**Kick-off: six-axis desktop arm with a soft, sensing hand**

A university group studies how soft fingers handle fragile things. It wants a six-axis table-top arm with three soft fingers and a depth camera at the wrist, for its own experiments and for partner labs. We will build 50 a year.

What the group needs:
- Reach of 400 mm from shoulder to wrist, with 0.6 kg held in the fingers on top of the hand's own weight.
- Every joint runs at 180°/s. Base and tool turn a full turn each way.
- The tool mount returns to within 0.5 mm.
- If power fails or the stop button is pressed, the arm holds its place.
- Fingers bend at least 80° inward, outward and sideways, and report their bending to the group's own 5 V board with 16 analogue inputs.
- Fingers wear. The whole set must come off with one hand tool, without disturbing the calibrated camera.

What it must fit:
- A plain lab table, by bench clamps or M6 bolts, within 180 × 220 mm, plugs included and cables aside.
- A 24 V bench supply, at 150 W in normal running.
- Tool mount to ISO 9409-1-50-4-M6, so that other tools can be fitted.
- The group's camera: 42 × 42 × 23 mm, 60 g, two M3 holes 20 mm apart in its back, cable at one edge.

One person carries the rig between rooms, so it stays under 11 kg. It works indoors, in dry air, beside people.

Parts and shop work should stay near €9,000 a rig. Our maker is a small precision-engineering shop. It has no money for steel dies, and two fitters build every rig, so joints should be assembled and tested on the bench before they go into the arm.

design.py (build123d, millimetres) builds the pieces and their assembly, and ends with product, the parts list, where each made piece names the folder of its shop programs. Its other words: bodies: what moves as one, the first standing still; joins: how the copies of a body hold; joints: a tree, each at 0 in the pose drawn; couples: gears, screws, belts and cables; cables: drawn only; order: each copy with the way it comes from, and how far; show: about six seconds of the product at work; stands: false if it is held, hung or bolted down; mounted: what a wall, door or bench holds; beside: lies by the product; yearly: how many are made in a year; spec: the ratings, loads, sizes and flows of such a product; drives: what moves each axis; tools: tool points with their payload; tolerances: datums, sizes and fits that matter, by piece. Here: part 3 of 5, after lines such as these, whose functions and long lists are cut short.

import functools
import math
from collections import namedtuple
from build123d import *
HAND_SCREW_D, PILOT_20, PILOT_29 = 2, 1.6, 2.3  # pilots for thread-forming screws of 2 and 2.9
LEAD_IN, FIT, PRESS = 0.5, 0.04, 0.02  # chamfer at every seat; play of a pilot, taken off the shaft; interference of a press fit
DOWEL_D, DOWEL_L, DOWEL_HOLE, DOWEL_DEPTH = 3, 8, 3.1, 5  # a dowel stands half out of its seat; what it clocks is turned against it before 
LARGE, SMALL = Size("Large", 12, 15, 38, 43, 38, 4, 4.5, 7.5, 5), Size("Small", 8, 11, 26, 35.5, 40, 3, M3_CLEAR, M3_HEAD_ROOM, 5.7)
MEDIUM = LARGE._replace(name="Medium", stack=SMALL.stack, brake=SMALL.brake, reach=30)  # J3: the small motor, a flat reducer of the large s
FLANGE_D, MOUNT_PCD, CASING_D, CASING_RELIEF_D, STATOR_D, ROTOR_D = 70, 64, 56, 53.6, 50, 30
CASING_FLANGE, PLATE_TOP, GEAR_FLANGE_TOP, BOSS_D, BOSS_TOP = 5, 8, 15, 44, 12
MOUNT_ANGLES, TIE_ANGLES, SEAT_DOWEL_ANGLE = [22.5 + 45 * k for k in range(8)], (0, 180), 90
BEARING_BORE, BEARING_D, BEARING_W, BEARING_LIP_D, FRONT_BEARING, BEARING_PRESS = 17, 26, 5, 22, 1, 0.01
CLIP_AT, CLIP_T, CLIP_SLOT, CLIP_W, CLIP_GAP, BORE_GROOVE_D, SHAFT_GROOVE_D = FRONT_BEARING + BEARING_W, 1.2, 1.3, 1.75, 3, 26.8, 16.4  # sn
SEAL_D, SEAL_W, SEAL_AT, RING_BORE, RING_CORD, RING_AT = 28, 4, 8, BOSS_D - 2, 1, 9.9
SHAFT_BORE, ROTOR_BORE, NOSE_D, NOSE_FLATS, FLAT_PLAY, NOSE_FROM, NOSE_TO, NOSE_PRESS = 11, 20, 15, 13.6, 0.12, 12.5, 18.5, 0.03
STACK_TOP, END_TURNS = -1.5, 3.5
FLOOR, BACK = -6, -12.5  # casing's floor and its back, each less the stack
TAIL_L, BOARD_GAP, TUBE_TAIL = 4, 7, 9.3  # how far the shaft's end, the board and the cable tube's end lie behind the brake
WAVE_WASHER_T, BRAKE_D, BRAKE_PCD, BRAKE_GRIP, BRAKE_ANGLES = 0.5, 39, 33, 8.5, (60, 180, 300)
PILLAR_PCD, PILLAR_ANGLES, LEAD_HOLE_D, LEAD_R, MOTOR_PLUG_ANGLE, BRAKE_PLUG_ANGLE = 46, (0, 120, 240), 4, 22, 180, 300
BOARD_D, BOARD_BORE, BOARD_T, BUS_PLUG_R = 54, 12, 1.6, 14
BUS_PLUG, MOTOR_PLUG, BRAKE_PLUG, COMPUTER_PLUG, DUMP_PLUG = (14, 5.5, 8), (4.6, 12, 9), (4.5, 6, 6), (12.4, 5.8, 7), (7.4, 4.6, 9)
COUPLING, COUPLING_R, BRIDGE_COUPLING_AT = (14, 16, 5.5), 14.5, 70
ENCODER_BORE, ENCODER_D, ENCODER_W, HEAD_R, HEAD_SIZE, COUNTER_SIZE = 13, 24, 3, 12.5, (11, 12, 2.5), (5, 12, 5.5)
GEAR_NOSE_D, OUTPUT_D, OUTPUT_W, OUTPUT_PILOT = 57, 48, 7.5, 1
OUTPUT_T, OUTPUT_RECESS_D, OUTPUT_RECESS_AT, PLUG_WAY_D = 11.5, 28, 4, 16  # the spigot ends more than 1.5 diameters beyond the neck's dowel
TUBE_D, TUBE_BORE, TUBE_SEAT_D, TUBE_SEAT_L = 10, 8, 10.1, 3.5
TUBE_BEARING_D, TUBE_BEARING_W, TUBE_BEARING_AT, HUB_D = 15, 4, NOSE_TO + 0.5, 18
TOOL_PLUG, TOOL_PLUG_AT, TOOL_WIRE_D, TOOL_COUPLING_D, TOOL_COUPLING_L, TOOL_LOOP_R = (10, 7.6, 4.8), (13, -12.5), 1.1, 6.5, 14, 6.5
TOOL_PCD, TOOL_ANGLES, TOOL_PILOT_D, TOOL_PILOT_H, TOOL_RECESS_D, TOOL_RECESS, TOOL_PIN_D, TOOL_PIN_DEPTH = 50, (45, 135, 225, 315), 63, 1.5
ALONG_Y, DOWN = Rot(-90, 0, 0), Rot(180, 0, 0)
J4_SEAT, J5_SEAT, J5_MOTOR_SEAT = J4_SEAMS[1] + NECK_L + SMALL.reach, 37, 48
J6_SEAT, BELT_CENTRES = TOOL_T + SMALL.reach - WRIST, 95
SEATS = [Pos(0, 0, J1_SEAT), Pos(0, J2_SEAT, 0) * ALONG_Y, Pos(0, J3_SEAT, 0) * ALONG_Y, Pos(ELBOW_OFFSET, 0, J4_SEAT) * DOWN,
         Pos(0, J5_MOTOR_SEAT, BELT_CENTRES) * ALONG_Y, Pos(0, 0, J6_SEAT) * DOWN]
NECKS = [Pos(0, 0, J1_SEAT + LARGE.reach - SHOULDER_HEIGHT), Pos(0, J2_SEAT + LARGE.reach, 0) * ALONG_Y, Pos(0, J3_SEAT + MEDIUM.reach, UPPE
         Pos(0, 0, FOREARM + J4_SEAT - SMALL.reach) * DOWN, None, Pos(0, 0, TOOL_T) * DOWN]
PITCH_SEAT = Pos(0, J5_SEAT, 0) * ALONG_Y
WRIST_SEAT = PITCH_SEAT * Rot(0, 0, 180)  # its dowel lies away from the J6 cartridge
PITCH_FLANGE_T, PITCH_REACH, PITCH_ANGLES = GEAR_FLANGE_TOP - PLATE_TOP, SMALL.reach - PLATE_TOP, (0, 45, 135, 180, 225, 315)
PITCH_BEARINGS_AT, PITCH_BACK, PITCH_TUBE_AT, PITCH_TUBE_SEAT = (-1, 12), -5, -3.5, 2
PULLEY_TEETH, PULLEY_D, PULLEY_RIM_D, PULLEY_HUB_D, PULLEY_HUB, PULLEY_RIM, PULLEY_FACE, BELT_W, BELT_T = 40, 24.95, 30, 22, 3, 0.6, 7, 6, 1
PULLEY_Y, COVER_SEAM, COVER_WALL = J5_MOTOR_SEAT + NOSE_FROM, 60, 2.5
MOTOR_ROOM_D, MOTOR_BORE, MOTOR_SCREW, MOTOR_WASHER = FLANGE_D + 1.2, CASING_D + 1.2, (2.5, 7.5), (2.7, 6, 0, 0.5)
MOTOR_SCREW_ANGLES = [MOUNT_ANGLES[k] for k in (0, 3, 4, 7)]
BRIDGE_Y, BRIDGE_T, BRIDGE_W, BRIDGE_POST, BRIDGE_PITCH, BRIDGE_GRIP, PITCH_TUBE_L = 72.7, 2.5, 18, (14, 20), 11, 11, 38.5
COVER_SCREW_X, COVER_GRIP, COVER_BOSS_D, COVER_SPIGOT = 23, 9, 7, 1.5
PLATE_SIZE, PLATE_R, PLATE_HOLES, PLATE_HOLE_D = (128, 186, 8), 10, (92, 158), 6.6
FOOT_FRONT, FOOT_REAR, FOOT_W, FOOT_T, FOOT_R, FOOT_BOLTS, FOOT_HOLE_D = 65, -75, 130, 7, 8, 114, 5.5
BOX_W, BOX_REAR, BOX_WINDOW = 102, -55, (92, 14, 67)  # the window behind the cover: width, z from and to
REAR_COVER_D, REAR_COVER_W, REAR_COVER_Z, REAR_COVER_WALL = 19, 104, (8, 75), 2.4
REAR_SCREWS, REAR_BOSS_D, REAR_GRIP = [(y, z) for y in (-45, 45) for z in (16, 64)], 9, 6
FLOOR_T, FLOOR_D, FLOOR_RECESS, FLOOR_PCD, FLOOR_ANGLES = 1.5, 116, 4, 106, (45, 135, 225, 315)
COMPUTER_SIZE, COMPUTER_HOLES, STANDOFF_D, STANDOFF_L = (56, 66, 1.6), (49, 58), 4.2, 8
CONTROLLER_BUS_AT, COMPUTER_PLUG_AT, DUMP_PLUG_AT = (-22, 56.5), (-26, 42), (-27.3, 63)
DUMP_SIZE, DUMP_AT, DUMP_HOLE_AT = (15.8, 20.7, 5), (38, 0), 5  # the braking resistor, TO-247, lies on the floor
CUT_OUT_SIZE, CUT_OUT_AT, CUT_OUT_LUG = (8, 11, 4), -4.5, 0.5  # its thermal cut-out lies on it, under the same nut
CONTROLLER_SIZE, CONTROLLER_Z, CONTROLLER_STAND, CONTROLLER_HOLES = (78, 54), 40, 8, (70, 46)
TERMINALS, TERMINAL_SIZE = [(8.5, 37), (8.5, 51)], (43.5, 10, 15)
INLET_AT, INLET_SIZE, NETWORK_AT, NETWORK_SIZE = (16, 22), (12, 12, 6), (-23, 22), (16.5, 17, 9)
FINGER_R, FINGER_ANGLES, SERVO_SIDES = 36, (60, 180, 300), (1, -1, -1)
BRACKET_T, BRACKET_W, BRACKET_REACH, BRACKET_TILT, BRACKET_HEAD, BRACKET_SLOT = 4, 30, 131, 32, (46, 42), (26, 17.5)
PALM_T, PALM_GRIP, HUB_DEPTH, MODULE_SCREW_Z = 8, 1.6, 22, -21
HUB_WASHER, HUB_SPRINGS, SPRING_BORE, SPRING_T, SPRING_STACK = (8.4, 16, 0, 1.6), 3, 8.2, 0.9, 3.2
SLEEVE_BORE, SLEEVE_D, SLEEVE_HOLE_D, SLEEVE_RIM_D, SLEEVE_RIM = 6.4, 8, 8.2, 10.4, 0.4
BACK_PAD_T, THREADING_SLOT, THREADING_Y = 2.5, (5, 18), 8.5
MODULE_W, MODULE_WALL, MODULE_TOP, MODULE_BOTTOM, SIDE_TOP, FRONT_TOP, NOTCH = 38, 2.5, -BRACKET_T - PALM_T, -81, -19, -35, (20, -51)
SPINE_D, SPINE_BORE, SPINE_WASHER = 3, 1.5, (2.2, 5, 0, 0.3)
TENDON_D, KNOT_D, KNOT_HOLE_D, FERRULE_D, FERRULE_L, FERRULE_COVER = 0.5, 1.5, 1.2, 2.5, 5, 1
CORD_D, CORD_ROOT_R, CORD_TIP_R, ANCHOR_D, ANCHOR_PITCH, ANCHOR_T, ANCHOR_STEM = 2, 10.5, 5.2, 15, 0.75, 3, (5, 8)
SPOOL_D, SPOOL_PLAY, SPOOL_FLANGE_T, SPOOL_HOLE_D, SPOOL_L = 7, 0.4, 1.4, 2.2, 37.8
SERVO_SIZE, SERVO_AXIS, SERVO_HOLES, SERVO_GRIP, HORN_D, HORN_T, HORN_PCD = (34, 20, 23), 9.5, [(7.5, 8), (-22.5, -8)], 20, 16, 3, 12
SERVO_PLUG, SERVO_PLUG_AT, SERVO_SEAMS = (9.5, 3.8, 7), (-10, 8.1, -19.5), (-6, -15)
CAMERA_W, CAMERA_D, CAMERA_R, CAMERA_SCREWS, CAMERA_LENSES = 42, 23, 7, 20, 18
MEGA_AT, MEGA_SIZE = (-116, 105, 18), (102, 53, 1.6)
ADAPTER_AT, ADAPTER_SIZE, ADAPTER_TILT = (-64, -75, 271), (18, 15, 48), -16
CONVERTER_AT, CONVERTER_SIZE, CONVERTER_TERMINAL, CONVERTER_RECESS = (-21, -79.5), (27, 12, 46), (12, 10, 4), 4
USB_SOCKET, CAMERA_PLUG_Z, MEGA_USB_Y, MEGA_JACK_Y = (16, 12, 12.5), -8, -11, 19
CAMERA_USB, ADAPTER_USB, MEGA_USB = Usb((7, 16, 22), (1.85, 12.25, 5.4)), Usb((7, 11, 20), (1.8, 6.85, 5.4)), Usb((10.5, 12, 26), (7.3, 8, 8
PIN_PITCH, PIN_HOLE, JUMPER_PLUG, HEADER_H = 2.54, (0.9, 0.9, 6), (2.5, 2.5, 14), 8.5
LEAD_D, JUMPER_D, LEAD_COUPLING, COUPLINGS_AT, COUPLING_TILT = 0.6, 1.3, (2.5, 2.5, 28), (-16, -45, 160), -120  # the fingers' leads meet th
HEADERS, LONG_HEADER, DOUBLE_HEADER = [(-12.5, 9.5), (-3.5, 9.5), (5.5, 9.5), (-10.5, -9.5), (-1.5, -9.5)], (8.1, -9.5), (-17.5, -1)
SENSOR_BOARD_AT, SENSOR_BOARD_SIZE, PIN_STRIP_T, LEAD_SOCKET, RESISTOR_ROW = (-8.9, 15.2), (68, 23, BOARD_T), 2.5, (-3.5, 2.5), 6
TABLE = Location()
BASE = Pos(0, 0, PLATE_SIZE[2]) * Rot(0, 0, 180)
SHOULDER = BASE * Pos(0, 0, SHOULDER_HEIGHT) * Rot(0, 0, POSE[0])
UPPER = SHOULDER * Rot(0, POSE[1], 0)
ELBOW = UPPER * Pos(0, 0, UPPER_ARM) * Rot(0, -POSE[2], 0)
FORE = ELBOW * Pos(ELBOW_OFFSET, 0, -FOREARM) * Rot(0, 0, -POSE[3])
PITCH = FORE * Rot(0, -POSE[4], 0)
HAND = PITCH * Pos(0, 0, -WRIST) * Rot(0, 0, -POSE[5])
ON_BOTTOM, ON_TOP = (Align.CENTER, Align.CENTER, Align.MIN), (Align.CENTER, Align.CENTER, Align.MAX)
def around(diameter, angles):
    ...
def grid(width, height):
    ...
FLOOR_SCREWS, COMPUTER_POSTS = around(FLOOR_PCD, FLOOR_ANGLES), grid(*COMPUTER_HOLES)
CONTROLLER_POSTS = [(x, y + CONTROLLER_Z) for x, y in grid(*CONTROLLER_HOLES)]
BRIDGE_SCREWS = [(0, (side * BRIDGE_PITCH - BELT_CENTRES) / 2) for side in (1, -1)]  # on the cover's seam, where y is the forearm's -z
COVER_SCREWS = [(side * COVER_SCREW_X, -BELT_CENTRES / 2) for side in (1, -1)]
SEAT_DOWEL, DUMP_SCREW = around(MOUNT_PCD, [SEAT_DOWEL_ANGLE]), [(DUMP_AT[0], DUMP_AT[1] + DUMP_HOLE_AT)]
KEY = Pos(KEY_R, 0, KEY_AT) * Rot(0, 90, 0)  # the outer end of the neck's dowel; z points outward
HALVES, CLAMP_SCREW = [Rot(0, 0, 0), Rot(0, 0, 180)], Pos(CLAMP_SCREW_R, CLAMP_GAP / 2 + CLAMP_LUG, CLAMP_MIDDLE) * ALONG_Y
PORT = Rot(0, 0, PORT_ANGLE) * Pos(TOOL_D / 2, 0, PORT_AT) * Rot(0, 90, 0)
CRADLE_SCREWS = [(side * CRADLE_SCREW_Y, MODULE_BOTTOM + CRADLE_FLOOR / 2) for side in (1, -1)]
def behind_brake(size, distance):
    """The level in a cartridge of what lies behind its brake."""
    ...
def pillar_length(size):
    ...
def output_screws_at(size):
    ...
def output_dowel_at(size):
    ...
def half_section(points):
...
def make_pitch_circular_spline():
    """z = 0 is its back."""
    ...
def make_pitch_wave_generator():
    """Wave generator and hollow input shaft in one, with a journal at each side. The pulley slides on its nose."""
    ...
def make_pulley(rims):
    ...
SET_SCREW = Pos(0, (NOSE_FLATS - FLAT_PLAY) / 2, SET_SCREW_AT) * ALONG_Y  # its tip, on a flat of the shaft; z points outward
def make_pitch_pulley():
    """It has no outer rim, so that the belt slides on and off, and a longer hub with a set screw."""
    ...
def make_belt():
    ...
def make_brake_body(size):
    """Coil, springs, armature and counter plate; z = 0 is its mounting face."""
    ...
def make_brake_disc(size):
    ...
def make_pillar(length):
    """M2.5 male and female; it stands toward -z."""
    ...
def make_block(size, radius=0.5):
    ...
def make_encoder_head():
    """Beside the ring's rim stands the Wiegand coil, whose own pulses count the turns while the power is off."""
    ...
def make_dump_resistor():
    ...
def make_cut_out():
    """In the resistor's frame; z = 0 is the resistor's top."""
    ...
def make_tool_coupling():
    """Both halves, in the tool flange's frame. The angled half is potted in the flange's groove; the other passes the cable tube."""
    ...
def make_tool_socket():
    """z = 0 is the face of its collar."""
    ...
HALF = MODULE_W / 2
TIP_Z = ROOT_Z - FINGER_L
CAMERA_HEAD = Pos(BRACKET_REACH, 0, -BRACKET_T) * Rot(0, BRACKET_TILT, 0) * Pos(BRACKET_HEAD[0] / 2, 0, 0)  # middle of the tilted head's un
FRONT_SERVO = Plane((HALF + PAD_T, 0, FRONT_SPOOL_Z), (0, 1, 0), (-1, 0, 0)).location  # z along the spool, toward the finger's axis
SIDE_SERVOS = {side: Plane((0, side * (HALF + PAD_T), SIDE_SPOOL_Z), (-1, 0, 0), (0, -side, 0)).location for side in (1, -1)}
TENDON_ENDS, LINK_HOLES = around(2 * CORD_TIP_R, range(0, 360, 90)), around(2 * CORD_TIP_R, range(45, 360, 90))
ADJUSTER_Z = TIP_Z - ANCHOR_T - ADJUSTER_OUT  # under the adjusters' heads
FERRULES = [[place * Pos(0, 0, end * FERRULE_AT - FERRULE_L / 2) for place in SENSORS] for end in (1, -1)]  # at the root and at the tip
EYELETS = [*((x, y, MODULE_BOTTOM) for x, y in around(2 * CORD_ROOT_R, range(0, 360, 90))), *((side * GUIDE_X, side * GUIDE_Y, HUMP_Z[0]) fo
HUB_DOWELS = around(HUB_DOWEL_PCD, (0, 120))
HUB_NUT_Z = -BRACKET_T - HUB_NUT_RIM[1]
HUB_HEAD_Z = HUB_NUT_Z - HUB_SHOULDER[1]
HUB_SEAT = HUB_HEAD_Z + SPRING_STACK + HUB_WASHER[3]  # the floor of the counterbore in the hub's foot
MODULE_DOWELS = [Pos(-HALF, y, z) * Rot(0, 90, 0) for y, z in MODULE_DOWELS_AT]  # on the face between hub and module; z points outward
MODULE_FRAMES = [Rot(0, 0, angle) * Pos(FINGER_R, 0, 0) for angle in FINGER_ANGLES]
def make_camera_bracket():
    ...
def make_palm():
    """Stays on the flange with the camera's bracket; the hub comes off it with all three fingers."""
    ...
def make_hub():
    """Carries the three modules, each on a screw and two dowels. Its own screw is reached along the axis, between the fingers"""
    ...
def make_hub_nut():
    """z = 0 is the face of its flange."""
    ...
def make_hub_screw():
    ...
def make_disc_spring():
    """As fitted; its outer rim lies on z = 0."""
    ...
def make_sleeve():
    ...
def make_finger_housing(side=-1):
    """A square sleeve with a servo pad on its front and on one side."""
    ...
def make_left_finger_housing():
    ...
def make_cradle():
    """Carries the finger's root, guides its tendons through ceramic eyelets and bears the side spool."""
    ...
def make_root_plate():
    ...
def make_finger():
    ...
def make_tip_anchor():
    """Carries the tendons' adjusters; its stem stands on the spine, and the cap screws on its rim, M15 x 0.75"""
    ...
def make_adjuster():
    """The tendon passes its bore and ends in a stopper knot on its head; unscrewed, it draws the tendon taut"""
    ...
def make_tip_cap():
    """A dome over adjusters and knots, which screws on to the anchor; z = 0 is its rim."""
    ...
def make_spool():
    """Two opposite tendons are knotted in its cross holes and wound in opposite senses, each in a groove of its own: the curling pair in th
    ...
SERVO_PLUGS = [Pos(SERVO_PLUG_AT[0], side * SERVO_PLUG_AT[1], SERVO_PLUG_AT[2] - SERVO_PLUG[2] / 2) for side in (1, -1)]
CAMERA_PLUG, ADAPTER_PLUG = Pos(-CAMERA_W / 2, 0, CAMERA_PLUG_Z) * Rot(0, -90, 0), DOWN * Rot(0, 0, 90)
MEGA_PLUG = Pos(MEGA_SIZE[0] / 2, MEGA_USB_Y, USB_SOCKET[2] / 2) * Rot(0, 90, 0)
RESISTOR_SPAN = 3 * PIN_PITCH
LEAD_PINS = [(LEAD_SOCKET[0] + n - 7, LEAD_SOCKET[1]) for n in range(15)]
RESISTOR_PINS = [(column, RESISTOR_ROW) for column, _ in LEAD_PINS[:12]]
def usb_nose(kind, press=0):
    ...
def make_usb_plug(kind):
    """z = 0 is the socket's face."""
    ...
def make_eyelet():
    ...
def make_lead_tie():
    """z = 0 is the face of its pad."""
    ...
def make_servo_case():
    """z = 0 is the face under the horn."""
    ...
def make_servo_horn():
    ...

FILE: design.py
def make_camera():
    """z = 0 is its back, with two M3 holes; it looks along -z."""
    with BuildPart() as camera:
        with BuildSketch():
            RectangleRounded(CAMERA_W, CAMERA_W, CAMERA_R)
        extrude(amount=-CAMERA_D)
        fillet(camera.edges().filter_by(Plane.XY), 0.8)
        with BuildSketch(Plane.XY.offset(-CAMERA_D * 0.6)):  # seam between the halves of the case
            RectangleRounded(CAMERA_W + 1, CAMERA_W + 1, CAMERA_R)
            RectangleRounded(CAMERA_W - 1, CAMERA_W - 1, CAMERA_R - 0.5, mode=Mode.SUBTRACT)
        extrude(amount=0.5, mode=Mode.SUBTRACT)
        with BuildSketch(Plane.XY.offset(-CAMERA_D)):
            RectangleRounded(CAMERA_W - 4, CAMERA_W - 4, CAMERA_R - 2)
        extrude(amount=1.5, mode=Mode.SUBTRACT)
        extrude(discs(around(CAMERA_SCREWS, (0, 180)), 3), -5, mode=Mode.SUBTRACT)
        add(CAMERA_PLUG * usb_nose(CAMERA_USB), mode=Mode.SUBTRACT)
    return camera.part


def make_camera_window():
    with BuildPart() as window:
        with BuildSketch(Plane.XY.offset(-CAMERA_D)):
            RectangleRounded(CAMERA_W - 4, CAMERA_W - 4, CAMERA_R - 2)
        extrude(amount=1.5)
        extrude(discs(around(CAMERA_LENSES, (0, 180)), 8, -CAMERA_D), 1, mode=Mode.SUBTRACT)
    return window.part


# ---- Bought electronics
def make_socket(size, poles, pitch):
    """A plug in its header; z = 0 lies on the board, and it stands out through the rear cover."""
    length = CONTROLLER_STAND + size[2]
    with BuildPart() as socket:
        Box(*size[:2], length, align=ON_TOP)
        with Locations((0, 0, -length)):
            with GridLocations(pitch, 1, poles, 1):
                Box(pitch * 0.7, size[1] * 0.5, 6, align=ON_BOTTOM, mode=Mode.SUBTRACT)
    return socket.part


def make_computer():
    with BuildPart() as computer:
        with BuildSketch():
            RectangleRounded(*COMPUTER_SIZE[:2], 3)
        extrude(amount=COMPUTER_SIZE[2])
        extrude(discs(grid(*COMPUTER_HOLES), 2.7), COMPUTER_SIZE[2], mode=Mode.SUBTRACT)
        Box(28, 36, 10, align=ON_BOTTOM)  # heat sink
        with Locations((-COMPUTER_SIZE[0] / 2 + 3, 0)):
            Box(5, 26, 9, align=ON_BOTTOM)  # header to the controller board
    return computer.part


def make_converter():
    """Feeds the servos from the 24 V supply; z = 0 is the end that carries the screw terminals."""
    with BuildPart() as converter:
        Box(*CONVERTER_SIZE, align=ON_TOP)
        fillet(converter.edges().filter_by(Axis.Z), 2)
        with Locations((0, 0, -CONVERTER_RECESS)):
            add(make_block((CONVERTER_TERMINAL[0] - 2 * PRESS, CONVERTER_TERMINAL[1] - 2 * PRESS, CONVERTER_RECESS)), mode=Mode.SUBTRACT)
    return converter.part


def make_converter_terminal():
    with BuildPart() as terminal:
        with Locations((0, 0, -CONVERTER_RECESS)):
            add(make_block((*CONVERTER_TERMINAL[:2], CONVERTER_TERMINAL[2] + CONVERTER_RECESS)))
        extrude(Plane.XZ.offset(CONVERTER_TERMINAL[1] / 2) * discs([(x, CONVERTER_TERMINAL[2] / 2) for x in (-2.5, 2.5)], 2.6), -1, mode=Mode.SUBTRACT)  # its screws
    return terminal.part


def make_pin_strip():
    """Plugs the sensors' board into one header of 8 ways; z = 0 is the header's top."""
    pin = PIN_HOLE[0] + PRESS
    with BuildPart() as strip:
        Box(8 * PIN_PITCH, PIN_PITCH, PIN_STRIP_T, align=ON_BOTTOM)
        with GridLocations(PIN_PITCH, PIN_PITCH, 8, 1):
            Box(pin, pin, PIN_HOLE[2], align=ON_TOP)
    return strip.part


def make_jumper_plug():
    with BuildPart() as plug:
        Box(*JUMPER_PLUG, align=ON_BOTTOM)
        Box(PIN_HOLE[0] + PRESS, PIN_HOLE[1] + PRESS, PIN_HOLE[2], align=ON_TOP)
    return plug.part


def make_resistor():
    leg = 0.6
    with BuildPart() as resistor:
        with Locations((0, 0, 2)):
            Cylinder(1, 3.5, rotation=(90, 0, 0))
            Cylinder(0.25, RESISTOR_SPAN, rotation=(90, 0, 0))
        with Locations((0, -RESISTOR_SPAN / 2, 2.4), (0, RESISTOR_SPAN / 2, 2.4)):
            Box(leg, leg, 2.4, align=ON_TOP)
    return resistor.part


def make_bus_adapter():
    with BuildPart() as adapter:
        add(make_block(ADAPTER_SIZE, 3))
        add(ADAPTER_PLUG * usb_nose(ADAPTER_USB), mode=Mode.SUBTRACT)
    return adapter.part


def make_mega():
    with BuildPart() as mega:
        Box(*MEGA_SIZE, align=ON_BOTTOM)
        Box(14, 14, 3, align=ON_BOTTOM)
        with Locations(((MEGA_SIZE[0] - USB_SOCKET[0]) / 2, MEGA_USB_Y)):
            Box(*USB_SOCKET, align=ON_BOTTOM)
        add(MEGA_PLUG * usb_nose(MEGA_USB), mode=Mode.SUBTRACT)
        with Locations((MEGA_SIZE[0] / 2 - 7, MEGA_JACK_Y)):
            Box(14, 9, 12.5, align=ON_BOTTOM)  # power socket
    return mega.part


def make_header(columns, rows=1):
    with BuildPart() as header:
        Box(columns * PIN_PITCH, rows * PIN_PITCH, HEADER_H, align=ON_BOTTOM)
        with BuildSketch(Plane.XY.offset(HEADER_H)):
            with GridLocations(PIN_PITCH, PIN_PITCH, columns, rows):
                Rectangle(*PIN_HOLE[:2])
        extrude(amount=-PIN_HOLE[2], mode=Mode.SUBTRACT)
    return header.part


# ---- Standard parts; a screw's origin is the face that bears on the work, its shank points to -z
def make_cap_screw(d, length):
    head, key = {2: (3.8, 1.5), 2.5: (4.5, 2), 3: (5.5, 2.5), 4: (7, 3), 5: (8.5, 4), 6: (10, 5)}[d]
    with BuildPart() as screw:
        revolve(half_section([(0, d), (head / 2, d, d / 10), (head / 2, 0), (d / 2, 0), (d / 2, -length, d / 10), (0, -length)]), Axis.Z)
        with BuildSketch(Plane.XY.offset(d)):
            RegularPolygon(key / 2, 6, major_radius=False)
        extrude(amount=-0.55 * d, mode=Mode.SUBTRACT)
    return screw.part


def make_set_screw(d, length):
    """Its origin is the middle of its top face."""
    with BuildPart() as screw:
        revolve(half_section([(0, 0), (d / 2, 0), (d / 2, -length, d / 8), (0, -length)]), Axis.Z)
        with BuildSketch():
            RegularPolygon(d / 4, 6, major_radius=False)
        extrude(amount=-d / 2, mode=Mode.SUBTRACT)
    return screw.part


def make_nut(d, flats, height):
    with BuildPart() as nut:
        with BuildSketch():
            RegularPolygon(flats / 2, 6, major_radius=False)
            Circle(d / 2, mode=Mode.SUBTRACT)
        extrude(amount=height)
    return nut.part


def make_pan_screw(d, length, tapping=False):
    head, height = {2: (3.8, 1.7), 2.5: (5, 2.1), 2.9: (5.5, 2.4), 3: (5.6, 2.4)}[d]
    tip = [(d / 2, 0.8 * d - length), (0.1 * d, -length)] if tapping else [(d / 2, -length, d / 10)]
    with BuildPart() as screw:
        revolve(half_section([(0, height), (0.3 * head, height), (head / 2, height / 2), (head / 2, 0), (d / 2, 0), *tip, (0, -length)]), Axis.Z)
        with BuildSketch(Plane.XY.offset(height)):
            Rectangle(0.9 * d, 0.2 * d)
            Rectangle(0.2 * d, 0.9 * d)
        extrude(amount=-0.6 * height, mode=Mode.SUBTRACT)
    return screw.part


def make_dowel(d, length):
    with BuildPart() as dowel:
        revolve(half_section([(0, 0), (d / 2, 0, d / 10), (d / 2, length, d / 10), (0, length)]), Axis.Z)
    return dowel.part


# ---- Places of the copies
LINKS = dict(zip(("base", "shoulder", "upper arm", "elbow", "forearm", "wrist", "flange"), (BASE, SHOULDER, UPPER, ELBOW, FORE, PITCH, HAND)))
SIZES = [LARGE, LARGE, MEDIUM, SMALL, SMALL, SMALL]
HOSTS = ["base", "shoulder", "elbow", "elbow", "forearm", "wrist"]  # the link that holds each motor
OUTPUTS = ["shoulder", "upper arm", "upper arm", "forearm", None, "flange"]  # the link on each cartridge's output
ALL, GEARED, NECKED = range(6), (0, 1, 2, 3, 5), range(4)  # the J5 motor has a pulley in place of a reducer
MOTOR = [LINKS[HOSTS[k]] * SEATS[k] for k in ALL]
REAR = [MOTOR[k] * Pos(0, 0, -SIZES[k].stack) for k in ALL]
OUTPUT = {k: LINKS[OUTPUTS[k]] * NECKS[k] for k in GEARED}
BRAKES, UNDER_BOARD = [place * Pos(0, 0, BACK) for place in REAR], [MOTOR[k] * Pos(0, 0, behind_brake(SIZES[k], BOARD_GAP)) for k in ALL]
BOARD = [place * DOWN for place in UNDER_BOARD]
PITCH_FIXED, PITCH_OUTPUT, ON_SEAM = PITCH * WRIST_SEAT, FORE * PITCH_SEAT, FORE * Pos(0, COVER_SEAM, 0) * ALONG_Y
PITCH_INPUT = PITCH_OUTPUT * Rot(0, 0, -90)  # its set screw looks out between two screws of the web
PITCH_PULLEY = PITCH_INPUT * Pos(0, 0, PULLEY_Y - J5_SEAT)
BEARINGS = [*(place for k in ALL for place in (MOTOR[k] * Pos(0, 0, FRONT_BEARING), REAR[k] * Pos(0, 0, FLOOR - BEARING_W))), *(PITCH_OUTPUT * Pos(0, 0, z) for z in PITCH_BEARINGS_AT)]
WAVE_WASHERS = [*(BEARINGS[2 * k + 1] * Pos(0, 0, -WAVE_WASHER_T) for k in ALL), BEARINGS[-1] * Pos(0, 0, BEARING_W)]
BRIDGE_TOP = BRIDGE_Y + BRIDGE_T - COVER_SEAM
REAR_COVER = BASE * Plane.YZ.offset(BOX_REAR - REAR_COVER_D).location
CONTROLLER = REAR_COVER * Pos(0, 0, CONTROLLER_STAND)
FLOOR_PLACE = BASE * Pos(0, 0, FLOOR_RECESS - FLOOR_T)
DUMP = FLOOR_PLACE * Pos(*DUMP_AT, FLOOR_T)
MODULES = [HAND * frame for frame in MODULE_FRAMES]
SERVOS = [module * place for module, side in zip(MODULES, SERVO_SIDES) for place in (SIDE_SERVOS[side], FRONT_SERVO)]
MEGA = Pos(*MEGA_AT[:2], 0) * Rot(0, 0, MEGA_AT[2])
SENSOR_BOARD = MEGA * Pos(0, 0, MEGA_SIZE[2] + HEADER_H + PIN_STRIP_T)
ADAPTER = Pos(ADAPTER_AT) * Rot(0, ADAPTER_TILT, 0) * Pos(0, 0, -ADAPTER_SIZE[2] / 2)
CONVERTER = Plane((*CONVERTER_AT, PLATE_SIZE[2] + CONVERTER_SIZE[1] / 2), (0, 1, 0), (-1, 0, 0)).location  # it lies flat, its terminals toward the front
BUS_PLUGS = [[place * Pos(0, side * BUS_PLUG_R, BOARD_T) for side in (-1, 1)] for place in BOARD]
MOTOR_PLUGS, BRAKE_PLUGS = ([place * Rot(0, 0, angle) * Pos(LEAD_R, 0, 0) for place in UNDER_BOARD] for angle in (MOTOR_PLUG_ANGLE, BRAKE_PLUG_ANGLE))
CONTROLLER_BUS, CONTROLLER_LINK, CONTROLLER_DUMP = (CONTROLLER * Pos(x, y, BOARD_T) for x, y in (CONTROLLER_BUS_AT, COMPUTER_PLUG_AT, DUMP_PLUG_AT))
COUPLINGS = [OUTPUT[2] * Rot(0, 0, -30) * Pos(0, COUPLING_R, OUTPUT_T), ON_SEAM * Pos(0, -BRIDGE_COUPLING_AT, BRIDGE_TOP)]
TUBES = [MOTOR[k] * Pos(0, 0, tube_top(SIZES[k])) for k in ALL]
TUBE_BEARINGS = [*(place * Pos(0, 0, TUBE_BEARING_AT) for place in MOTOR), PITCH_PULLEY * Pos(0, 0, TUBE_BEARING_AT - NOSE_FROM)]
CLAMPS = [OUTPUT[k] * half for k in NECKED for half in HALVES]
SEATED = [MOTOR[k] if k in GEARED else PITCH_FIXED for k in ALL]  # the face on which each reducer sits in its link
OUTPUT_FACES = [OUTPUT[k] * Pos(0, 0, OUTPUT_PILOT) if k in GEARED else PITCH_OUTPUT * Pos(0, 0, PITCH_REACH + OUTPUT_PILOT) for k in ALL]
USB_PLUGS = [HAND * CAMERA_HEAD * CAMERA_PLUG, ADAPTER * ADAPTER_PLUG, MEGA * MEGA_PLUG]
LEAD_PLUGS, RESISTORS = ([SENSOR_BOARD * Pos(column * PIN_PITCH, row * PIN_PITCH, BOARD_T + z) for column, row in pins] for pins, z in ((LEAD_PINS, HEADER_H), (RESISTOR_PINS, 0)))
*HEADER_PLACES, LONG_HEADER_PLACE, DOUBLE_HEADER_PLACE = (MEGA * Pos(x * PIN_PITCH, y * PIN_PITCH, MEGA_SIZE[2]) for x, y in (*HEADERS, LONG_HEADER, DOUBLE_HEADER))
PIN_STRIPS = [place * Pos(0, 0, HEADER_H) for place in HEADER_PLACES[:3]]
LEAD_TIE = SERVOS[2] * Pos(SERVO_AXIS - SERVO_SIZE[0], 0, -SERVO_SIZE[2] / 2) * Rot(0, -90, 0)
LEAD_COUPLINGS = [Pos(COUPLINGS_AT) * Pos(-5 * (n % 3) - n // 3, -4 * (n // 3), -13 * (n % 3) - 2 * (n // 3)) * Rot(0, COUPLING_TILT, 0) for n in range(len(LEAD_PLUGS))]
BAND_PLACES = {name: LINKS[band.link] * band.place for name, band in BANDS.items()}
MOTOR_SCREWS = around(MOUNT_PCD, MOTOR_SCREW_ANGLES)
PLUG_TOP = BOARD_T + BUS_PLUG[2]
TOOL_PORT, TOOL_BOARD = OUTPUT[5] * PORT, BOARD[5] * Pos(0, 0, PLUG_TOP)
TOOL_PLUG_PLACE = TOOL_BOARD * Pos(*TOOL_PLUG_AT, BOARD_T)
BOARD_SCREWS = [(TOOL_BOARD if k == 5 and at in TOOL_PILLARS else BOARD[k]) * Pos(*at, BOARD_T) for k in ALL for at in around(PILLAR_PCD, PILLAR_ANGLES)]
SPRING_PLACES = [HAND * Pos(0, 0, HUB_HEAD_Z + SPRING_STACK / HUB_SPRINGS * (k + 1 - k % 2)) * Rot(180 * (k + 1), 0, 0) for k in range(HUB_SPRINGS)]  # in series


def spots(place, points, z=0, turn=Location()):
    return [place * Pos(x, y, z) * turn for x, y in points]


def each(piece, places):
    return [place * piece for place in places]


if __name__ == "__main__":
    cap_screw, pan_screw = functools.cache(make_cap_screw), functools.cache(make_pan_screw)
    dowel, sunk = make_dowel(DOWEL_D, DOWEL_L), -DOWEL_L / 2
    assembly = Compound(children=[
        TABLE * make_mounting_plate(),  # Mounting plate-1
        BASE * make_base(),  # Base-1
        *each(cap_screw(5, 14), spots(BASE, grid(FOOT_BOLTS, FOOT_BOLTS), FOOT_T)),  # Foot screw
        FLOOR_PLACE * make_floor(),  # Floor-1
        *each(pan_screw(3, 6), spots(FLOOR_PLACE, FLOOR_SCREWS, 0, DOWN)),  # Floor screw
        *each(make_ring(2.5, STANDOFF_D, 0, STANDOFF_L), spots(FLOOR_PLACE, COMPUTER_POSTS)),  # Standoff
        FLOOR_PLACE * Pos(0, 0, STANDOFF_L) * make_computer(),  # Computer-1
        *each(pan_screw(2.5, 6), spots(FLOOR_PLACE, COMPUTER_POSTS, STANDOFF_L + COMPUTER_SIZE[2])),  # Computer screw
        DUMP * make_dump_resistor(),  # Braking resistor-1
        DUMP * Pos(0, 0, DUMP_SIZE[2]) * make_cut_out(),  # Thermal cut-out-1
        FLOOR_PLACE * Pos(*DUMP_SCREW[0]) * DOWN * pan_screw(3, 12),  # Resistor screw-1
        DUMP * Pos(0, DUMP_HOLE_AT, DUMP_SIZE[2] + CUT_OUT_LUG) * make_nut(3, 5.5, 2.4),  # Resistor nut-1
        REAR_COVER * make_rear_cover(),  # Rear cover-1
        *each(cap_screw(3, 10), spots(REAR_COVER, REAR_SCREWS, REAR_COVER_D - REAR_GRIP, DOWN)),  # Rear cover screw
        CONTROLLER * Pos(0, CONTROLLER_Z, 0) * make_controller_board(),  # Controller board-1
        *each(pan_screw(2.9, 8, True), spots(CONTROLLER, CONTROLLER_POSTS, BOARD_T)),  # Controller screw
        *each(make_socket(TERMINAL_SIZE, 12, 3.5), spots(CONTROLLER, TERMINALS)),  # Terminal block
        CONTROLLER * Pos(INLET_AT) * make_socket(INLET_SIZE, 2, 5.08),  # Power inlet-1
        CONTROLLER * Pos(NETWORK_AT) * make_socket(NETWORK_SIZE, 1, 16.7),  # Network socket-1
        SHOULDER * make_shoulder(),  # Shoulder-1
        UPPER * make_upper_arm(),  # Upper arm-1
        ELBOW * make_elbow(),  # Elbow-1
        FORE * make_forearm(),  # Forearm-1
        FORE * make_forearm_cover(),  # Forearm cover-1
        PITCH * make_wrist(),  # Wrist-1
        BAND_PLACES["Base band"] * make_band(BANDS["Base band"]),  # Base band-1
        BAND_PLACES["Shoulder band"] * make_band(BANDS["Shoulder band"]),  # Shoulder band-1
        BAND_PLACES["Upper arm band"] * make_band(BANDS["Upper arm band"]),  # Upper arm band-1
        BAND_PLACES["Elbow band"] * make_band(BANDS["Elbow band"]),  # Elbow band-1
        BAND_PLACES["Forearm band"] * make_band(BANDS["Forearm band"]),  # Forearm band-1
        *each(make_motor_casing(LARGE), MOTOR[:2]),  # Large motor casing
        *each(make_motor_casing(SMALL), MOTOR[2:]),  # Small motor casing
        *each(make_stator(LARGE), MOTOR[:2]),  # Large stator
        *each(make_stator(SMALL), MOTOR[2:]),  # Small stator
        *each(make_ring(ROTOR_BORE, ROTOR_D, STACK_TOP - LARGE.stack, STACK_TOP), MOTOR[:2]),  # Large rotor
        *each(make_ring(ROTOR_BORE, ROTOR_D, STACK_TOP - SMALL.stack, STACK_TOP), MOTOR[2:]),  # Small rotor
        *each(make_rotor_shaft(LARGE), MOTOR[:2]),  # Large rotor shaft
        *each(make_rotor_shaft(SMALL), MOTOR[2:]),  # Small rotor shaft
        *each(make_bearing_ring(True), BEARINGS),  # Bearing inner ring
        *each(make_bearing_ring(False), BEARINGS),  # Bearing outer ring
        *each(make_ring(BEARING_LIP_D, BEARING_D - 0.4, 0, WAVE_WASHER_T), WAVE_WASHERS),  # Wave washer
        *each(make_snap_ring(BORE_GROOVE_D - 2 * CLIP_W), [place * Pos(0, 0, CLIP_AT) for place in MOTOR]),  # Bore snap ring
        *each(make_snap_ring(SHAFT_GROOVE_D), [place * Pos(0, 0, CLIP_AT) for place in MOTOR]),  # Shaft snap ring
        *each(make_motor_plate(), MOTOR),  # Motor plate
        *each(make_ring(BEARING_BORE, SEAL_D + 0.1, SEAL_AT, SEAL_AT + SEAL_W), [MOTOR[k] for k in GEARED]),  # Shaft seal
        *each(make_o_ring(), [MOTOR[k] * Pos(0, 0, RING_AT) if k in GEARED else PITCH_FIXED * Pos(0, 0, PITCH_RING_AT) for k in ALL]),  # O-ring
        *each(make_circular_spline(LARGE), MOTOR[:2]),  # Large circular spline
        MOTOR[2] * make_circular_spline(MEDIUM),  # Medium circular spline-1
        *each(make_circular_spline(SMALL), MOTOR[3::2]),  # Small circular spline
        *each(make_flexspline(LARGE, OUTPUT_PILOT, NOSE_FROM - LARGE.reach), [OUTPUT[0], OUTPUT[1]]),  # Large flexspline
        OUTPUT[2] * make_flexspline(MEDIUM, OUTPUT_PILOT, NOSE_FROM - MEDIUM.reach),  # Medium flexspline-1
        *each(make_flexspline(SMALL, OUTPUT_PILOT, NOSE_FROM - SMALL.reach), [OUTPUT[3], OUTPUT[5]]),  # Small flexspline
        *each(make_wave_generator(LARGE), MOTOR[:2]),  # Large wave generator
        MOTOR[2] * make_wave_generator(MEDIUM),  # Medium wave generator-1
        *each(make_wave_generator(SMALL), MOTOR[3::2]),  # Small wave generator
        *each(make_bearing_ring(True, TUBE_D, TUBE_BEARING_D, TUBE_BEARING_W), TUBE_BEARINGS),  # Tube bearing inner ring
        *each(make_bearing_ring(False, TUBE_D, TUBE_BEARING_D, TUBE_BEARING_W), TUBE_BEARINGS),  # Tube bearing outer ring
        *each(dowel, [p for place in SEATED for p in spots(place, SEAT_DOWEL, sunk)]),  # Seat dowel
        *each(cap_screw(3, 14), [p for k in GEARED for p in spots(MOTOR[k], around(MOUNT_PCD, TIE_ANGLES), GEAR_FLANGE_TOP)]),  # Tie screw
        *each(cap_screw(3, 20), [p for k in GEARED for p in spots(MOTOR[k], around(MOUNT_PCD, MOUNT_ANGLES), GEAR_FLANGE_TOP)]),  # Mount screw
        *each(make_brake_body(LARGE), BRAKES[:2]),  # Large brake body
        *each(make_brake_disc(LARGE), BRAKES[:2]),  # Large brake disc
        *each(make_brake_body(SMALL), BRAKES[2:]),  # Brake body
        *each(make_brake_disc(SMALL), BRAKES[2:]),  # Brake disc
        *each(cap_screw(2.5, 14), [p for place in BRAKES for p in spots(place, around(BRAKE_PCD, BRAKE_ANGLES), -BRAKE_GRIP, DOWN)]),  # Brake screw
        *each(make_ring(ENCODER_BORE, ENCODER_D, 0, ENCODER_W), [MOTOR[k] * Pos(0, 0, behind_brake(SIZES[k], TAIL_L)) for k in ALL]),  # Encoder ring

        *each(make_encoder_head(), [place * Pos(HEAD_R, 0, 0) * DOWN for place in BOARD]),  # Encoder head
        *each(make_pillar(pillar_length(LARGE)), [p for place in BRAKES[:2] for p in spots(place, around(PILLAR_PCD, PILLAR_ANGLES))]),  # Large pillar
        *each(make_pillar(pillar_length(SMALL)), [p for place in BRAKES[2:] for p in spots(place, around(PILLAR_PCD, PILLAR_ANGLES))]),  # Pillar
        *each(make_drive_board(), BOARD),  # Drive board
        *each(make_tube_guide(), [BOARD[k] for k in GEARED]),  # Tube guide
        BOARD[4] * make_tube_holder(),  # Tube holder-1
        *each(make_block(BUS_PLUG), [*(place for pair in BUS_PLUGS for place in pair), CONTROLLER_BUS]),  # Bus plug
        *each(make_grommet(), [MOTOR_PLUGS[k] * Pos(0, 0, pillar_length(SIZES[k])) for k in ALL]),  # Lead grommet
        *each(make_block(MOTOR_PLUG), MOTOR_PLUGS),  # Motor plug
        *each(make_block(BRAKE_PLUG), BRAKE_PLUGS),  # Brake plug
        CONTROLLER_LINK * make_block(COMPUTER_PLUG),  # Computer plug-1
        CONTROLLER_DUMP * make_block(DUMP_PLUG),  # Resistor plug-1
        *each(make_block(COUPLING), COUPLINGS),  # Bus coupling
        *each(pan_screw(2.5, 6), BOARD_SCREWS),  # Board screw
        *each(make_output_flange(LARGE), [OUTPUT[k] for k in range(3)]),  # Large output flange
        OUTPUT[3] * make_output_flange(SMALL),  # Small output flange-1
        OUTPUT[5] * make_tool_flange(),  # Tool flange-1
        TOOL_PORT * make_tool_socket(),  # Tool socket-1
        OUTPUT[5] * make_tool_coupling(),  # Tool coupling-1
        *each(make_pillar(BUS_PLUG[2]), spots(BOARD[5], TOOL_PILLARS, BOARD_T, DOWN)),  # Tool pillar
        TOOL_BOARD * make_tool_board(),  # Tool board-1
        TOOL_PLUG_PLACE * make_block(TOOL_PLUG),  # Tool plug-1
        *each(cap_screw(LARGE.screw, 10), [p for k in GEARED[:3] for p in spots(OUTPUT[k], output_screws_at(LARGE), LARGE.grip)]),  # Large output screw
        *each(cap_screw(SMALL.screw, 10), [p for k in GEARED[3:] for p in spots(OUTPUT[k], output_screws_at(SMALL), SMALL.grip)]),  # Small output screw
        *each(dowel, [p for place, size in zip(OUTPUT_FACES, SIZES) for p in spots(place, output_dowel_at(size), sunk)]),  # Output dowel
        *each(dowel, [OUTPUT[k] * KEY * Pos(0, 0, -DOWEL_L) for k in NECKED]),  # Neck dowel
        *each(make_neck_clamp(), CLAMPS),  # Neck clamp
        *each(cap_screw(3, 10), [place * CLAMP_SCREW for place in CLAMPS]),  # Clamp screw
        *each(make_cable_tube(LARGE), TUBES[:2]),  # Large cable tube
        TUBES[2] * make_cable_tube(MEDIUM),  # Medium cable tube-1
        *each(make_cable_tube(SMALL), TUBES[3:]),  # Small cable tube
        PITCH_FIXED * Pos(0, 0, PITCH_TUBE_AT + PITCH_TUBE_L) * make_pitch_cable_tube(),  # Pitch cable tube-1
        PITCH_FIXED * make_pitch_circular_spline(),  # Pitch circular spline-1
        PITCH_OUTPUT * make_flexspline(SMALL, PITCH_REACH + OUTPUT_PILOT, NOSE_FROM - PLATE_TOP, True),  # Pitch flexspline-1
        PITCH_INPUT * make_pitch_wave_generator(),  # Pitch wave generator-1
        PITCH_FIXED * make_pitch_back_cover(),  # Pitch back cover-1
        PITCH_FIXED * Pos(0, 0, PITCH_BACK) * make_pitch_bush(),  # Pitch bush-1
        *each(cap_screw(3, 12), spots(PITCH_FIXED, around(MOUNT_PCD, PITCH_ANGLES), PITCH_FLANGE_T)),  # Pitch reducer screw
        *each(cap_screw(3, 10), spots(ON_SEAM, output_screws_at(SMALL))),  # Web screw
        *each(cap_screw(3, 6), spots(MOTOR[4], around(MOUNT_PCD, TIE_ANGLES), PLATE_TOP)),  # Plate screw
        *each(make_ring(*MOTOR_WASHER), spots(MOTOR[4], MOTOR_SCREWS, PLATE_TOP)),  # Pitch motor washer
        *each(cap_screw(2.5, 14), spots(MOTOR[4], MOTOR_SCREWS, PLATE_TOP + MOTOR_WASHER[3])),  # Pitch motor screw
        ON_SEAM * Pos(0, -BELT_CENTRES, PULLEY_Y - COVER_SEAM) * make_pulley(2),  # Motor pulley-1
        PITCH_PULLEY * make_pitch_pulley(),  # Pitch pulley-1
        PITCH_PULLEY * SET_SCREW * Pos(0, 0, 4) * make_set_screw(3, 4),  # Pulley set screw-1
        ON_SEAM * Pos(0, -BELT_CENTRES / 2, PULLEY_Y - COVER_SEAM + PULLEY_HUB + PULLEY_RIM + PULLEY_FACE / 2) * make_belt(),  # Belt-1
        ON_SEAM * make_cable_bridge(),  # Cable bridge-1
        *each(cap_screw(3, 16), spots(ON_SEAM, BRIDGE_SCREWS, BRIDGE_GRIP)),  # Bridge screw
        *each(pan_screw(2.9, 16, True), spots(ON_SEAM, COVER_SCREWS, -COVER_GRIP, DOWN)),  # Cover screw
        FORE * make_strap(),  # Strap-1
        HAND * Pos(TOOL_PCD / 2, 0, -7) * make_dowel(TOOL_PIN_D, 12),  # Tool dowel-1
        HAND * make_camera_bracket(),  # Camera bracket-1
        HAND * make_palm(),  # Palm-1
        *each(make_sleeve(), spots(HAND, around(TOOL_PCD, TOOL_ANGLES))),  # Palm sleeve
        *each(cap_screw(6, 14), spots(HAND, around(TOOL_PCD, TOOL_ANGLES), -BRACKET_T - PALM_GRIP - SLEEVE_RIM, DOWN)),  # Palm screw
        HAND * Pos(0, 0, HUB_NUT_Z) * make_hub_nut(),  # Hub nut-1
        HAND * make_hub(),  # Hub-1
        *each(dowel, spots(HAND, HUB_DOWELS, MODULE_TOP + sunk)),  # Hub dowel
        HAND * Pos(0, 0, HUB_SEAT) * DOWN * make_ring(*HUB_WASHER),  # Hub washer-1
        *each(make_disc_spring(), SPRING_PLACES),  # Hub spring
        HAND * Pos(0, 0, HUB_HEAD_Z) * DOWN * make_hub_screw(),  # Hub screw-1
        *each(make_ring(4, 5, -6, 0), [place * Pos(-HALF, 0, MODULE_SCREW_Z) * Rot(0, 90, 0) for place in MODULES]),  # Hub insert
        *each(dowel, [module * place * Pos(0, 0, sunk) for module in MODULES for place in MODULE_DOWELS]),  # Module dowel
        HAND * CAMERA_HEAD * make_camera(),  # Camera-1
        HAND * CAMERA_HEAD * make_camera_window(),  # Camera window-1
        *each(cap_screw(3, 8), spots(HAND * CAMERA_HEAD, around(CAMERA_SCREWS, (0, 180)), BRACKET_T)),  # Camera screw
        MODULES[0] * make_left_finger_housing(),  # Left finger housing-1
        *each(make_finger_housing(), MODULES[1:]),  # Finger housing
        *each(cap_screw(4, 10), [place * Pos(MODULE_WALL + BACK_PAD_T - HALF, 0, MODULE_SCREW_Z) * Rot(0, 90, 0) for place in MODULES]),  # Module screw
        *each(make_cradle(), MODULES),  # Cradle
        *each(make_eyelet(), [module * Pos(at) for module in MODULES for at in EYELETS]),  # Eyelet
        *each(pan_screw(HAND_SCREW_D, 8, True), [place * Pos(-HALF, y, z) * Rot(0, -90, 0) for place in MODULES for y, z in CRADLE_SCREWS]),  # Cradle screw
        *each(make_ring(*SPINE_WASHER), [place * Pos(0, 0, MODULE_BOTTOM) for place in MODULES]),  # Spine washer
        *each(make_root_plate(), MODULES),  # Root plate
        *each(make_finger(), MODULES),  # Finger
        *each(make_ring(CORD_D, FERRULE_D, 0, FERRULE_L), [module * place for module in MODULES for end in FERRULES for place in end]),  # Sensor ferrule
        *each(make_tip_anchor(), MODULES),  # Tip anchor
        *each(make_adjuster(), [p for module in MODULES for p in spots(module, TENDON_ENDS, ADJUSTER_Z, DOWN)]),  # Tendon adjuster
        *each(make_tip_cap(), [place * Pos(0, 0, TIP_Z) for place in MODULES]),  # Tip cap
        *each(make_servo_case(), SERVOS),  # Servo case
        *each(make_servo_horn(), SERVOS),  # Servo horn
        *each(make_block(SERVO_PLUG, 0.3), [servo * place for servo in SERVOS for place in SERVO_PLUGS]),  # Servo socket
        *each(pan_screw(HAND_SCREW_D, 25, True), [p for servo in SERVOS for p in spots(servo, SERVO_HOLES, -SERVO_GRIP, DOWN)]),  # Servo screw
        *each(make_spool(), [servo * Pos(0, 0, HORN_T) for servo in SERVOS]),  # Spool
        *each(cap_screw(2, 4), [p for servo in SERVOS for p in spots(servo, around(HORN_PCD, (0, 180)), HORN_T + SPOOL_FLANGE_T)]),  # Spool screw
        LEAD_TIE * make_lead_tie(),  # Lead tie-1
        *each(make_block(LEAD_COUPLING, 0.2), LEAD_COUPLINGS),  # Lead coupling
        ADAPTER * make_bus_adapter(),  # Bus adapter-1
        CONVERTER * make_converter(),  # Converter-1
        CONVERTER * make_converter_terminal(),  # Converter terminal-1
        SENSOR_BOARD * Pos(*SENSOR_BOARD_AT, 0) * make_block(SENSOR_BOARD_SIZE, 1),  # Sensor board-1
        *each(make_pin_strip(), PIN_STRIPS),  # Pin strip
        SENSOR_BOARD * Pos(LEAD_SOCKET[0] * PIN_PITCH, LEAD_SOCKET[1] * PIN_PITCH, BOARD_T) * make_header(15),  # Lead socket-1
        MEGA * make_mega(),  # Sensor computer-1
        *each(make_header(8), HEADER_PLACES),  # Pin header
        LONG_HEADER_PLACE * make_header(10),  # Long pin header-1
        DOUBLE_HEADER_PLACE * make_header(2, 18),  # Double pin header-1
        *each(make_jumper_plug(), LEAD_PLUGS),  # Jumper plug
        *each(make_resistor(), RESISTORS),  # Divider resistor
        USB_PLUGS[0] * make_usb_plug(CAMERA_USB),  # Camera plug-1
        USB_PLUGS[1] * make_usb_plug(ADAPTER_USB),  # Adapter plug-1
        USB_PLUGS[2] * make_usb_plug(MEGA_USB),  # Sensor computer plug-1
    ])


# ---- Names of the copies
def copies(piece, group=0, count=1):
    """The names of the copies in one group of `count`; groups count from 0."""
    return [f"{piece}-{group * count + k + 1}" for k in range(count)]


def one(piece, index=0):
    return f"{piece}-{index + 1}"


def sized(piece, k, kinds=tuple(size.name for size in SIZES)):
    """The copy of a piece that comes in several sizes, on joint k."""
    return one(f"{kinds[k]} {piece}", kinds[:k].count(kinds[k]))


def motor(piece, k):
    return sized(piece, k, ["Large" if size.stack == LARGE.stack else "Small" for size in SIZES])


def gear(piece, k):
    return sized(piece, k, [size.name if j in GEARED else "Pitch" for j, size in enumerate(SIZES)])


def braked(piece, k, count=1):
    """The copies of a piece that is longer at J1 and J2, for their larger brake."""
    return copies(f"Large {piece.lower()}", k, count) if k < 2 else copies(piece, k - 2, count)


def bearing(n):
    return [one("Bearing outer ring", n), one("Bearing inner ring", n)]


def tube_bearing(k):
    return [one("Tube bearing outer ring", k), one("Tube bearing inner ring", k)]


def guide(k):
    return one("Tube guide", GEARED.index(k)) if k in GEARED else "Tube holder-1"


def under_board(k):
    return [one(piece, k) for piece in ("Encoder head", "Motor plug", "Brake plug")]


def ferrules(f, end):
    return copies("Sensor ferrule", 2 * f + end, 4)


def housing(f):
    return one("Finger housing", f - 1) if f else "Left finger housing-1"


def flange(k):
    return {3: "Small output flange-1", 5: "Tool flange-1"}.get(k, one("Large output flange", k))


def output_screws(k):
    return copies("Large output screw", k, 6) if k < 3 else copies("Small output screw", GEARED.index(k) - 3, 6)


def point(place, *xyz):
    return [round(v, 3) for v in (place * Pos(*xyz)).position]


def way(place, *xyz):
    return [round(v, 6) for v in ((place * Pos(*xyz)).position - place.position).normalized()]


def made(name, material, finish, **more):
    return {name: {"folder": name.lower().replace(" ", "_"), "material": material, "finish": finish, **more}}


def bought(names, what, **more):
    return {name: {"bought": what, **more} for name in names.split(", ")}


def locked(names, what, by="thread lock", **more):
    return bought(names, f"{what} with {by}", **more)


def tapped(points, d, pitch, z0, z1):
    return [{"male": False, "d": d, "pitch": pitch, "from": [x, y, z0], "to": [x, y, z1]} for x, y in points]


def threaded(d, pitch, z0, z1):
    return [{"male": True, "d": d, "pitch": pitch, "from": [0, 0, z0], "to": [0, 0, z1]}]


def unit(what, finish, material, **grams):
    """The parts of one bought unit, each with its mass."""
    return {name.replace("_", " "): {"bought": what, "finish": finish, "material": material, "grams": g} for name, g in grams.items()}


WHITE, GREY, BLUE, CAST, WROUGHT = "#f2f2ef paint", "#8b8e92 paint", "#1c3a9c plastic", "aluminium A356", "aluminium 6061-T6"
PATCH = "nylon patch"  # locks the screws that touch plastics, which thread lock would crack
# The reducers are catalogue gear sets in housings made to order, because the links are only 78 across
REDUCER = "strain wave reducer size {}, 100:1, {} N m rated, {} N m peak, hollow, on a flange of 70, with crossed-roller output bearing for {} N m of tilt"
LONG_17, FLAT_17, FLAT_14 = REDUCER.format("17, long cup", 24, 54, 64), REDUCER.format("17, flat", 16, 37, 64), REDUCER.format("14, flat", 5.4, 19, 41)
# 0.06 N m/A in the large motor and 0.04 in the small: 18.8 and 12.6 V at full speed. The reducers pass 70% of the torque
FRAMELESS = "frameless brushless motor 50 x {}, 24 V, {} N m rated at 6.2 A, {} N m peak at 12 A, 3000 rpm"
MEGA_UNIT = "microcontroller board Mega 2560, 5 V, 16 analogue inputs"
SERVO = "bus servo XC330-M288, 5 V, 0.93 N m stall, 81 rpm, 288:1, with 12-bit encoder"
PILLARS = {"Large pillar": pillar_length(LARGE), "Pillar": pillar_length(SMALL), "Tool pillar": BUS_PLUG[2]}
CONVERTER_UNIT = "potted converter from 24 to 5 V, 4 A, 90% efficient, with screw terminals and a lead"
PIECES = {
    **made("Mounting plate", WROUGHT, "aluminium"), **made("Floor", "aluminium 5052-H32", "aluminium"),
    **{k: v for name in ("Base", "Shoulder", "Upper arm", "Elbow", "Forearm", "Wrist") for k, v in made(name, CAST, WHITE).items()},
    **made("Rear cover", "PA12", WHITE), **made("Forearm cover", "PA12", WHITE), **made("Cable bridge", "PA12", "white plastic"),
    **{k: v for name in BANDS for k, v in made(name, "PA12", "#a4a7aa paint" if name == "Shoulder band" else GREY, flexible=True).items()},
    **{k: v for name in ("Large motor casing", "Small motor casing", "Motor plate", "Large output flange", "Small output flange", "Tool flange",
                          "Large cable tube", "Medium cable tube", "Small cable tube", "Pitch cable tube", "Pitch back cover", "Tip anchor")
       for k, v in made(name, WROUGHT, "aluminium").items()},
    **made("Large rotor shaft", "alloy steel 42CrMo4", "steel"), **made("Small rotor shaft", "alloy steel 42CrMo4", "steel"),
    **made("Neck clamp", "aluminium 7075-T6", "aluminium"), **made("Tube guide", "acetal (POM)", "white plastic"), **made("Tube holder", "acetal (POM)", "white plastic"),
    **made("Pitch bush", "acetal (POM)", "white plastic"),
    **made("Drive board", "FR4", "green"), **made("Controller board", "FR4", "green"), **made("Tool board", "FR4", "green"), **made("Sensor board", "FR4", "green"),
    **{k: v for name in ("Camera bracket", "Palm", "Hub", "Finger housing", "Left finger housing") for k, v in made(name, "PETG", "white plastic").items()},
    **made("Spool", "acetal (POM)", "white plastic"), **made("Cradle", "PETG", BLUE), **made("Root plate", "PETG", BLUE),
    **made("Tip cap", "acetal (POM)", "#1a2050 plastic"), **made("Finger", "silicone", "#eeeeea rubber"),
    **unit(LONG_17, "steel", "steel", Large_circular_spline=270, Large_flexspline=95, Large_wave_generator=55),
    **unit(FLAT_17, "steel", "steel", Medium_circular_spline=230, Medium_flexspline=85, Medium_wave_generator=55),
    **unit(FLAT_14, "steel", "steel", Small_circular_spline=205, Small_flexspline=85, Small_wave_generator=35),
    **unit(FLAT_14 + " and a wave generator with journals", "steel", "steel", Pitch_circular_spline=205, Pitch_flexspline=75, Pitch_wave_generator=60),
    **unit(FRAMELESS.format(LARGE.stack, 0.37, 0.72), "copper", "steel", Large_stator=100, Large_rotor=33),
    **unit(FRAMELESS.format(SMALL.stack, 0.25, 0.48), "copper", "steel", Small_stator=70, Small_rotor=22),
    **unit("sealed ball bearing 6700-2RS, 10 x 15 x 4", "steel", "steel", Tube_bearing_inner_ring=0.8, Tube_bearing_outer_ring=1.1),
    **unit("spring-applied brake 24 V 5 W, 0.32 N m", "blackened steel", "steel", Brake_body=55, Brake_disc=6),
    **unit("spring-applied twin-disc brake 24 V 5 W, 0.5 N m", "blackened steel", "steel", Large_brake_body=72, Large_brake_disc=11),
    **unit("multi-turn absolute magnetic ring encoder, 17 bit, SPI, with a Wiegand turn counter that needs no battery", "black plastic", "steel", Encoder_ring=5, Encoder_head=2),
    **unit(SERVO, "black plastic", "PA6", Servo_case=21, Servo_horn=1.4), **unit(SERVO, "white plastic", "PA6", Servo_socket=0.3),
    **unit("stereo depth camera D405, USB 3, 5 V 1.6 W", "aluminium", "aluminium", Camera=55), **unit("stereo depth camera D405, USB 3, 5 V 1.6 W", "black plastic", "glass", Camera_window=5),
    **unit(MEGA_UNIT, "#14507c plastic", "FR4", Sensor_computer=33), **unit(MEGA_UNIT, "black plastic", "PA6", Pin_header=0.4, Long_pin_header=0.5, Double_pin_header=1.8),
    **unit("single-board computer with Ethernet and heat sink, 5 V 4 W", "#1f6b3a plastic", "FR4", Computer=45),
    **unit("pluggable terminal block, 12 poles at 3.5, 8 A", "#2f9a55 plastic", "PA6", Terminal_block=14),
    **unit("pluggable power terminal, 2 poles at 5.08, 24 V 16 A", "black plastic", "PA6", Power_inlet=5),
    **unit("RJ45 socket with magnetics, upright", "steel", "steel", Network_socket=8), **unit("M8 socket, 4 poles, 24 V 2 A, with a shank M8 x 0.5", "steel", "brass", Tool_socket=3),
    **unit("USB to servo bus adapter U2D2 in a clear case", "clear", "PC", Bus_adapter=9), **unit("braking resistor 5R6 100 W, TO-247, insulated", "black plastic", "ceramic", Braking_resistor=6),
    **unit(CONVERTER_UNIT, "black plastic", "PA6", Converter=30), **unit(CONVERTER_UNIT, "#1f7a5c plastic", "PA6", Converter_terminal=2),
    **unit("socket strip, 15 poles at 2.54", "black plastic", "PA6", Lead_socket=0.8), **unit("pin strip, 8 poles at 2.54", "black plastic", "PA6", Pin_strip=0.5), **unit("axial resistor 1k, 0.125 W", "#c9b48a plastic", "ceramic", Divider_resistor=0.1),
    "Thermal cut-out": {"bought": "bimetal thermal cut-out with a screw lug, opens at 85 C, 24 V 10 A", "finish": "steel", "material": "steel", "grams": 1.5},
    **unit(f"vented screw M2 x 3 with a small hexagon head, a bore of 0.8 and a {PATCH}", "steel", "stainless steel", Tendon_adjuster=0.13),
    **unit("keyed round miniature coupling, straight and angled half, 4 poles, 24 V 3 A", "black plastic", "PA6", Tool_coupling=1),
    **unit("keyed plug in its side-entry header, 4 poles at 2, 2 A", "white plastic", "PA6", Tool_plug=0.5),
    **unit("snap ring SB 26, for a bore", "blackened steel", "spring steel", Bore_snap_ring=1.2), **unit("snap ring SW 17, for a shaft", "blackened steel", "spring steel", Shaft_snap_ring=0.9),
    **unit(f"shoulder screw ISO 7379, 8 x 30, M6, with {PATCH}", "blackened steel", "steel", Hub_screw=18), **unit("flange nut DIN 6923 M6, without teeth", "zinc steel", "steel", Hub_nut=3),
    **unit("disc spring DIN 2093 A 16, 8.2 x 16 x 0.9, 1.25 free, 700 N at 1.07", "blackened steel", "spring steel", Hub_spring=1),
    **unit("timing pulley GT2, 40 teeth, two rims, bore with flats and a bearing seat", "aluminium", "aluminium", Motor_pulley=9),
    **unit("timing pulley GT2, 40 teeth, one rim, bore with flats and a bearing seat, hub tapped M3", "aluminium", "aluminium", Pitch_pulley=9), **unit("timing belt GT2, 270 long, 6 wide", "black rubber", "rubber", Belt=3),
    **unit("shaft seal 17 x 28 x 4", "black rubber", "rubber NBR", Shaft_seal=2.5), **unit("hook-and-loop strap, 10 wide", "black fabric", "fabric", Strap=2.5),
    **unit("wave washer 22 x 25.6 for bearing preload, 1.5 free, 30 N at 0.5", "steel", "spring steel", Wave_washer=0.4),
    **{k: v for name, length in PILLARS.items() for k, v in unit(f"hex pillar M2.5 x {length}, male and female", "aluminium", "aluminium", **{name: round(length / 18, 1)}).items()},
    **unit("crimp ferrule 2 x 5, tinned", "tin", "copper", Sensor_ferrule=0.08), **unit("keyed power and bus plug in its header, 2 + 3 poles, 24 V 15 A", "#d9a514 plastic", "PA6", Bus_plug=1.5),
    **unit("keyed in-line coupling on an adhesive pad, 2 + 3 poles, 24 V 15 A", "#d9a514 plastic", "PA6", Bus_coupling=2),
    **unit("keyed plug in its header, 2 poles at 3.5, 8 A", "white plastic", "PA6", Resistor_plug=0.5), **unit("ceramic eyelet 1.2 x 3 x 6", "white plastic", "ceramic", Eyelet=0.1),
    **unit("keyed plug in its header, 3 poles at 3.5, 12 A", "black plastic", "PA6", Motor_plug=1), **unit("keyed plug in its header, 2 poles at 2, 2 A", "white plastic", "PA6", Brake_plug=0.3),
    **unit("keyed plug in its header, 2 x 5 poles at 2, 3 A", "white plastic", "PA6", Computer_plug=0.6), **unit("pin of a jumper wire, 2.54 pitch", "black plastic", "PA6", Jumper_plug=0.1),
    **unit("moulded plug of a USB 3 cable, Micro-B", "black plastic", "PVC", Camera_plug=4), **unit("moulded plug of a USB cable, Micro-B", "black plastic", "PVC", Adapter_plug=3),
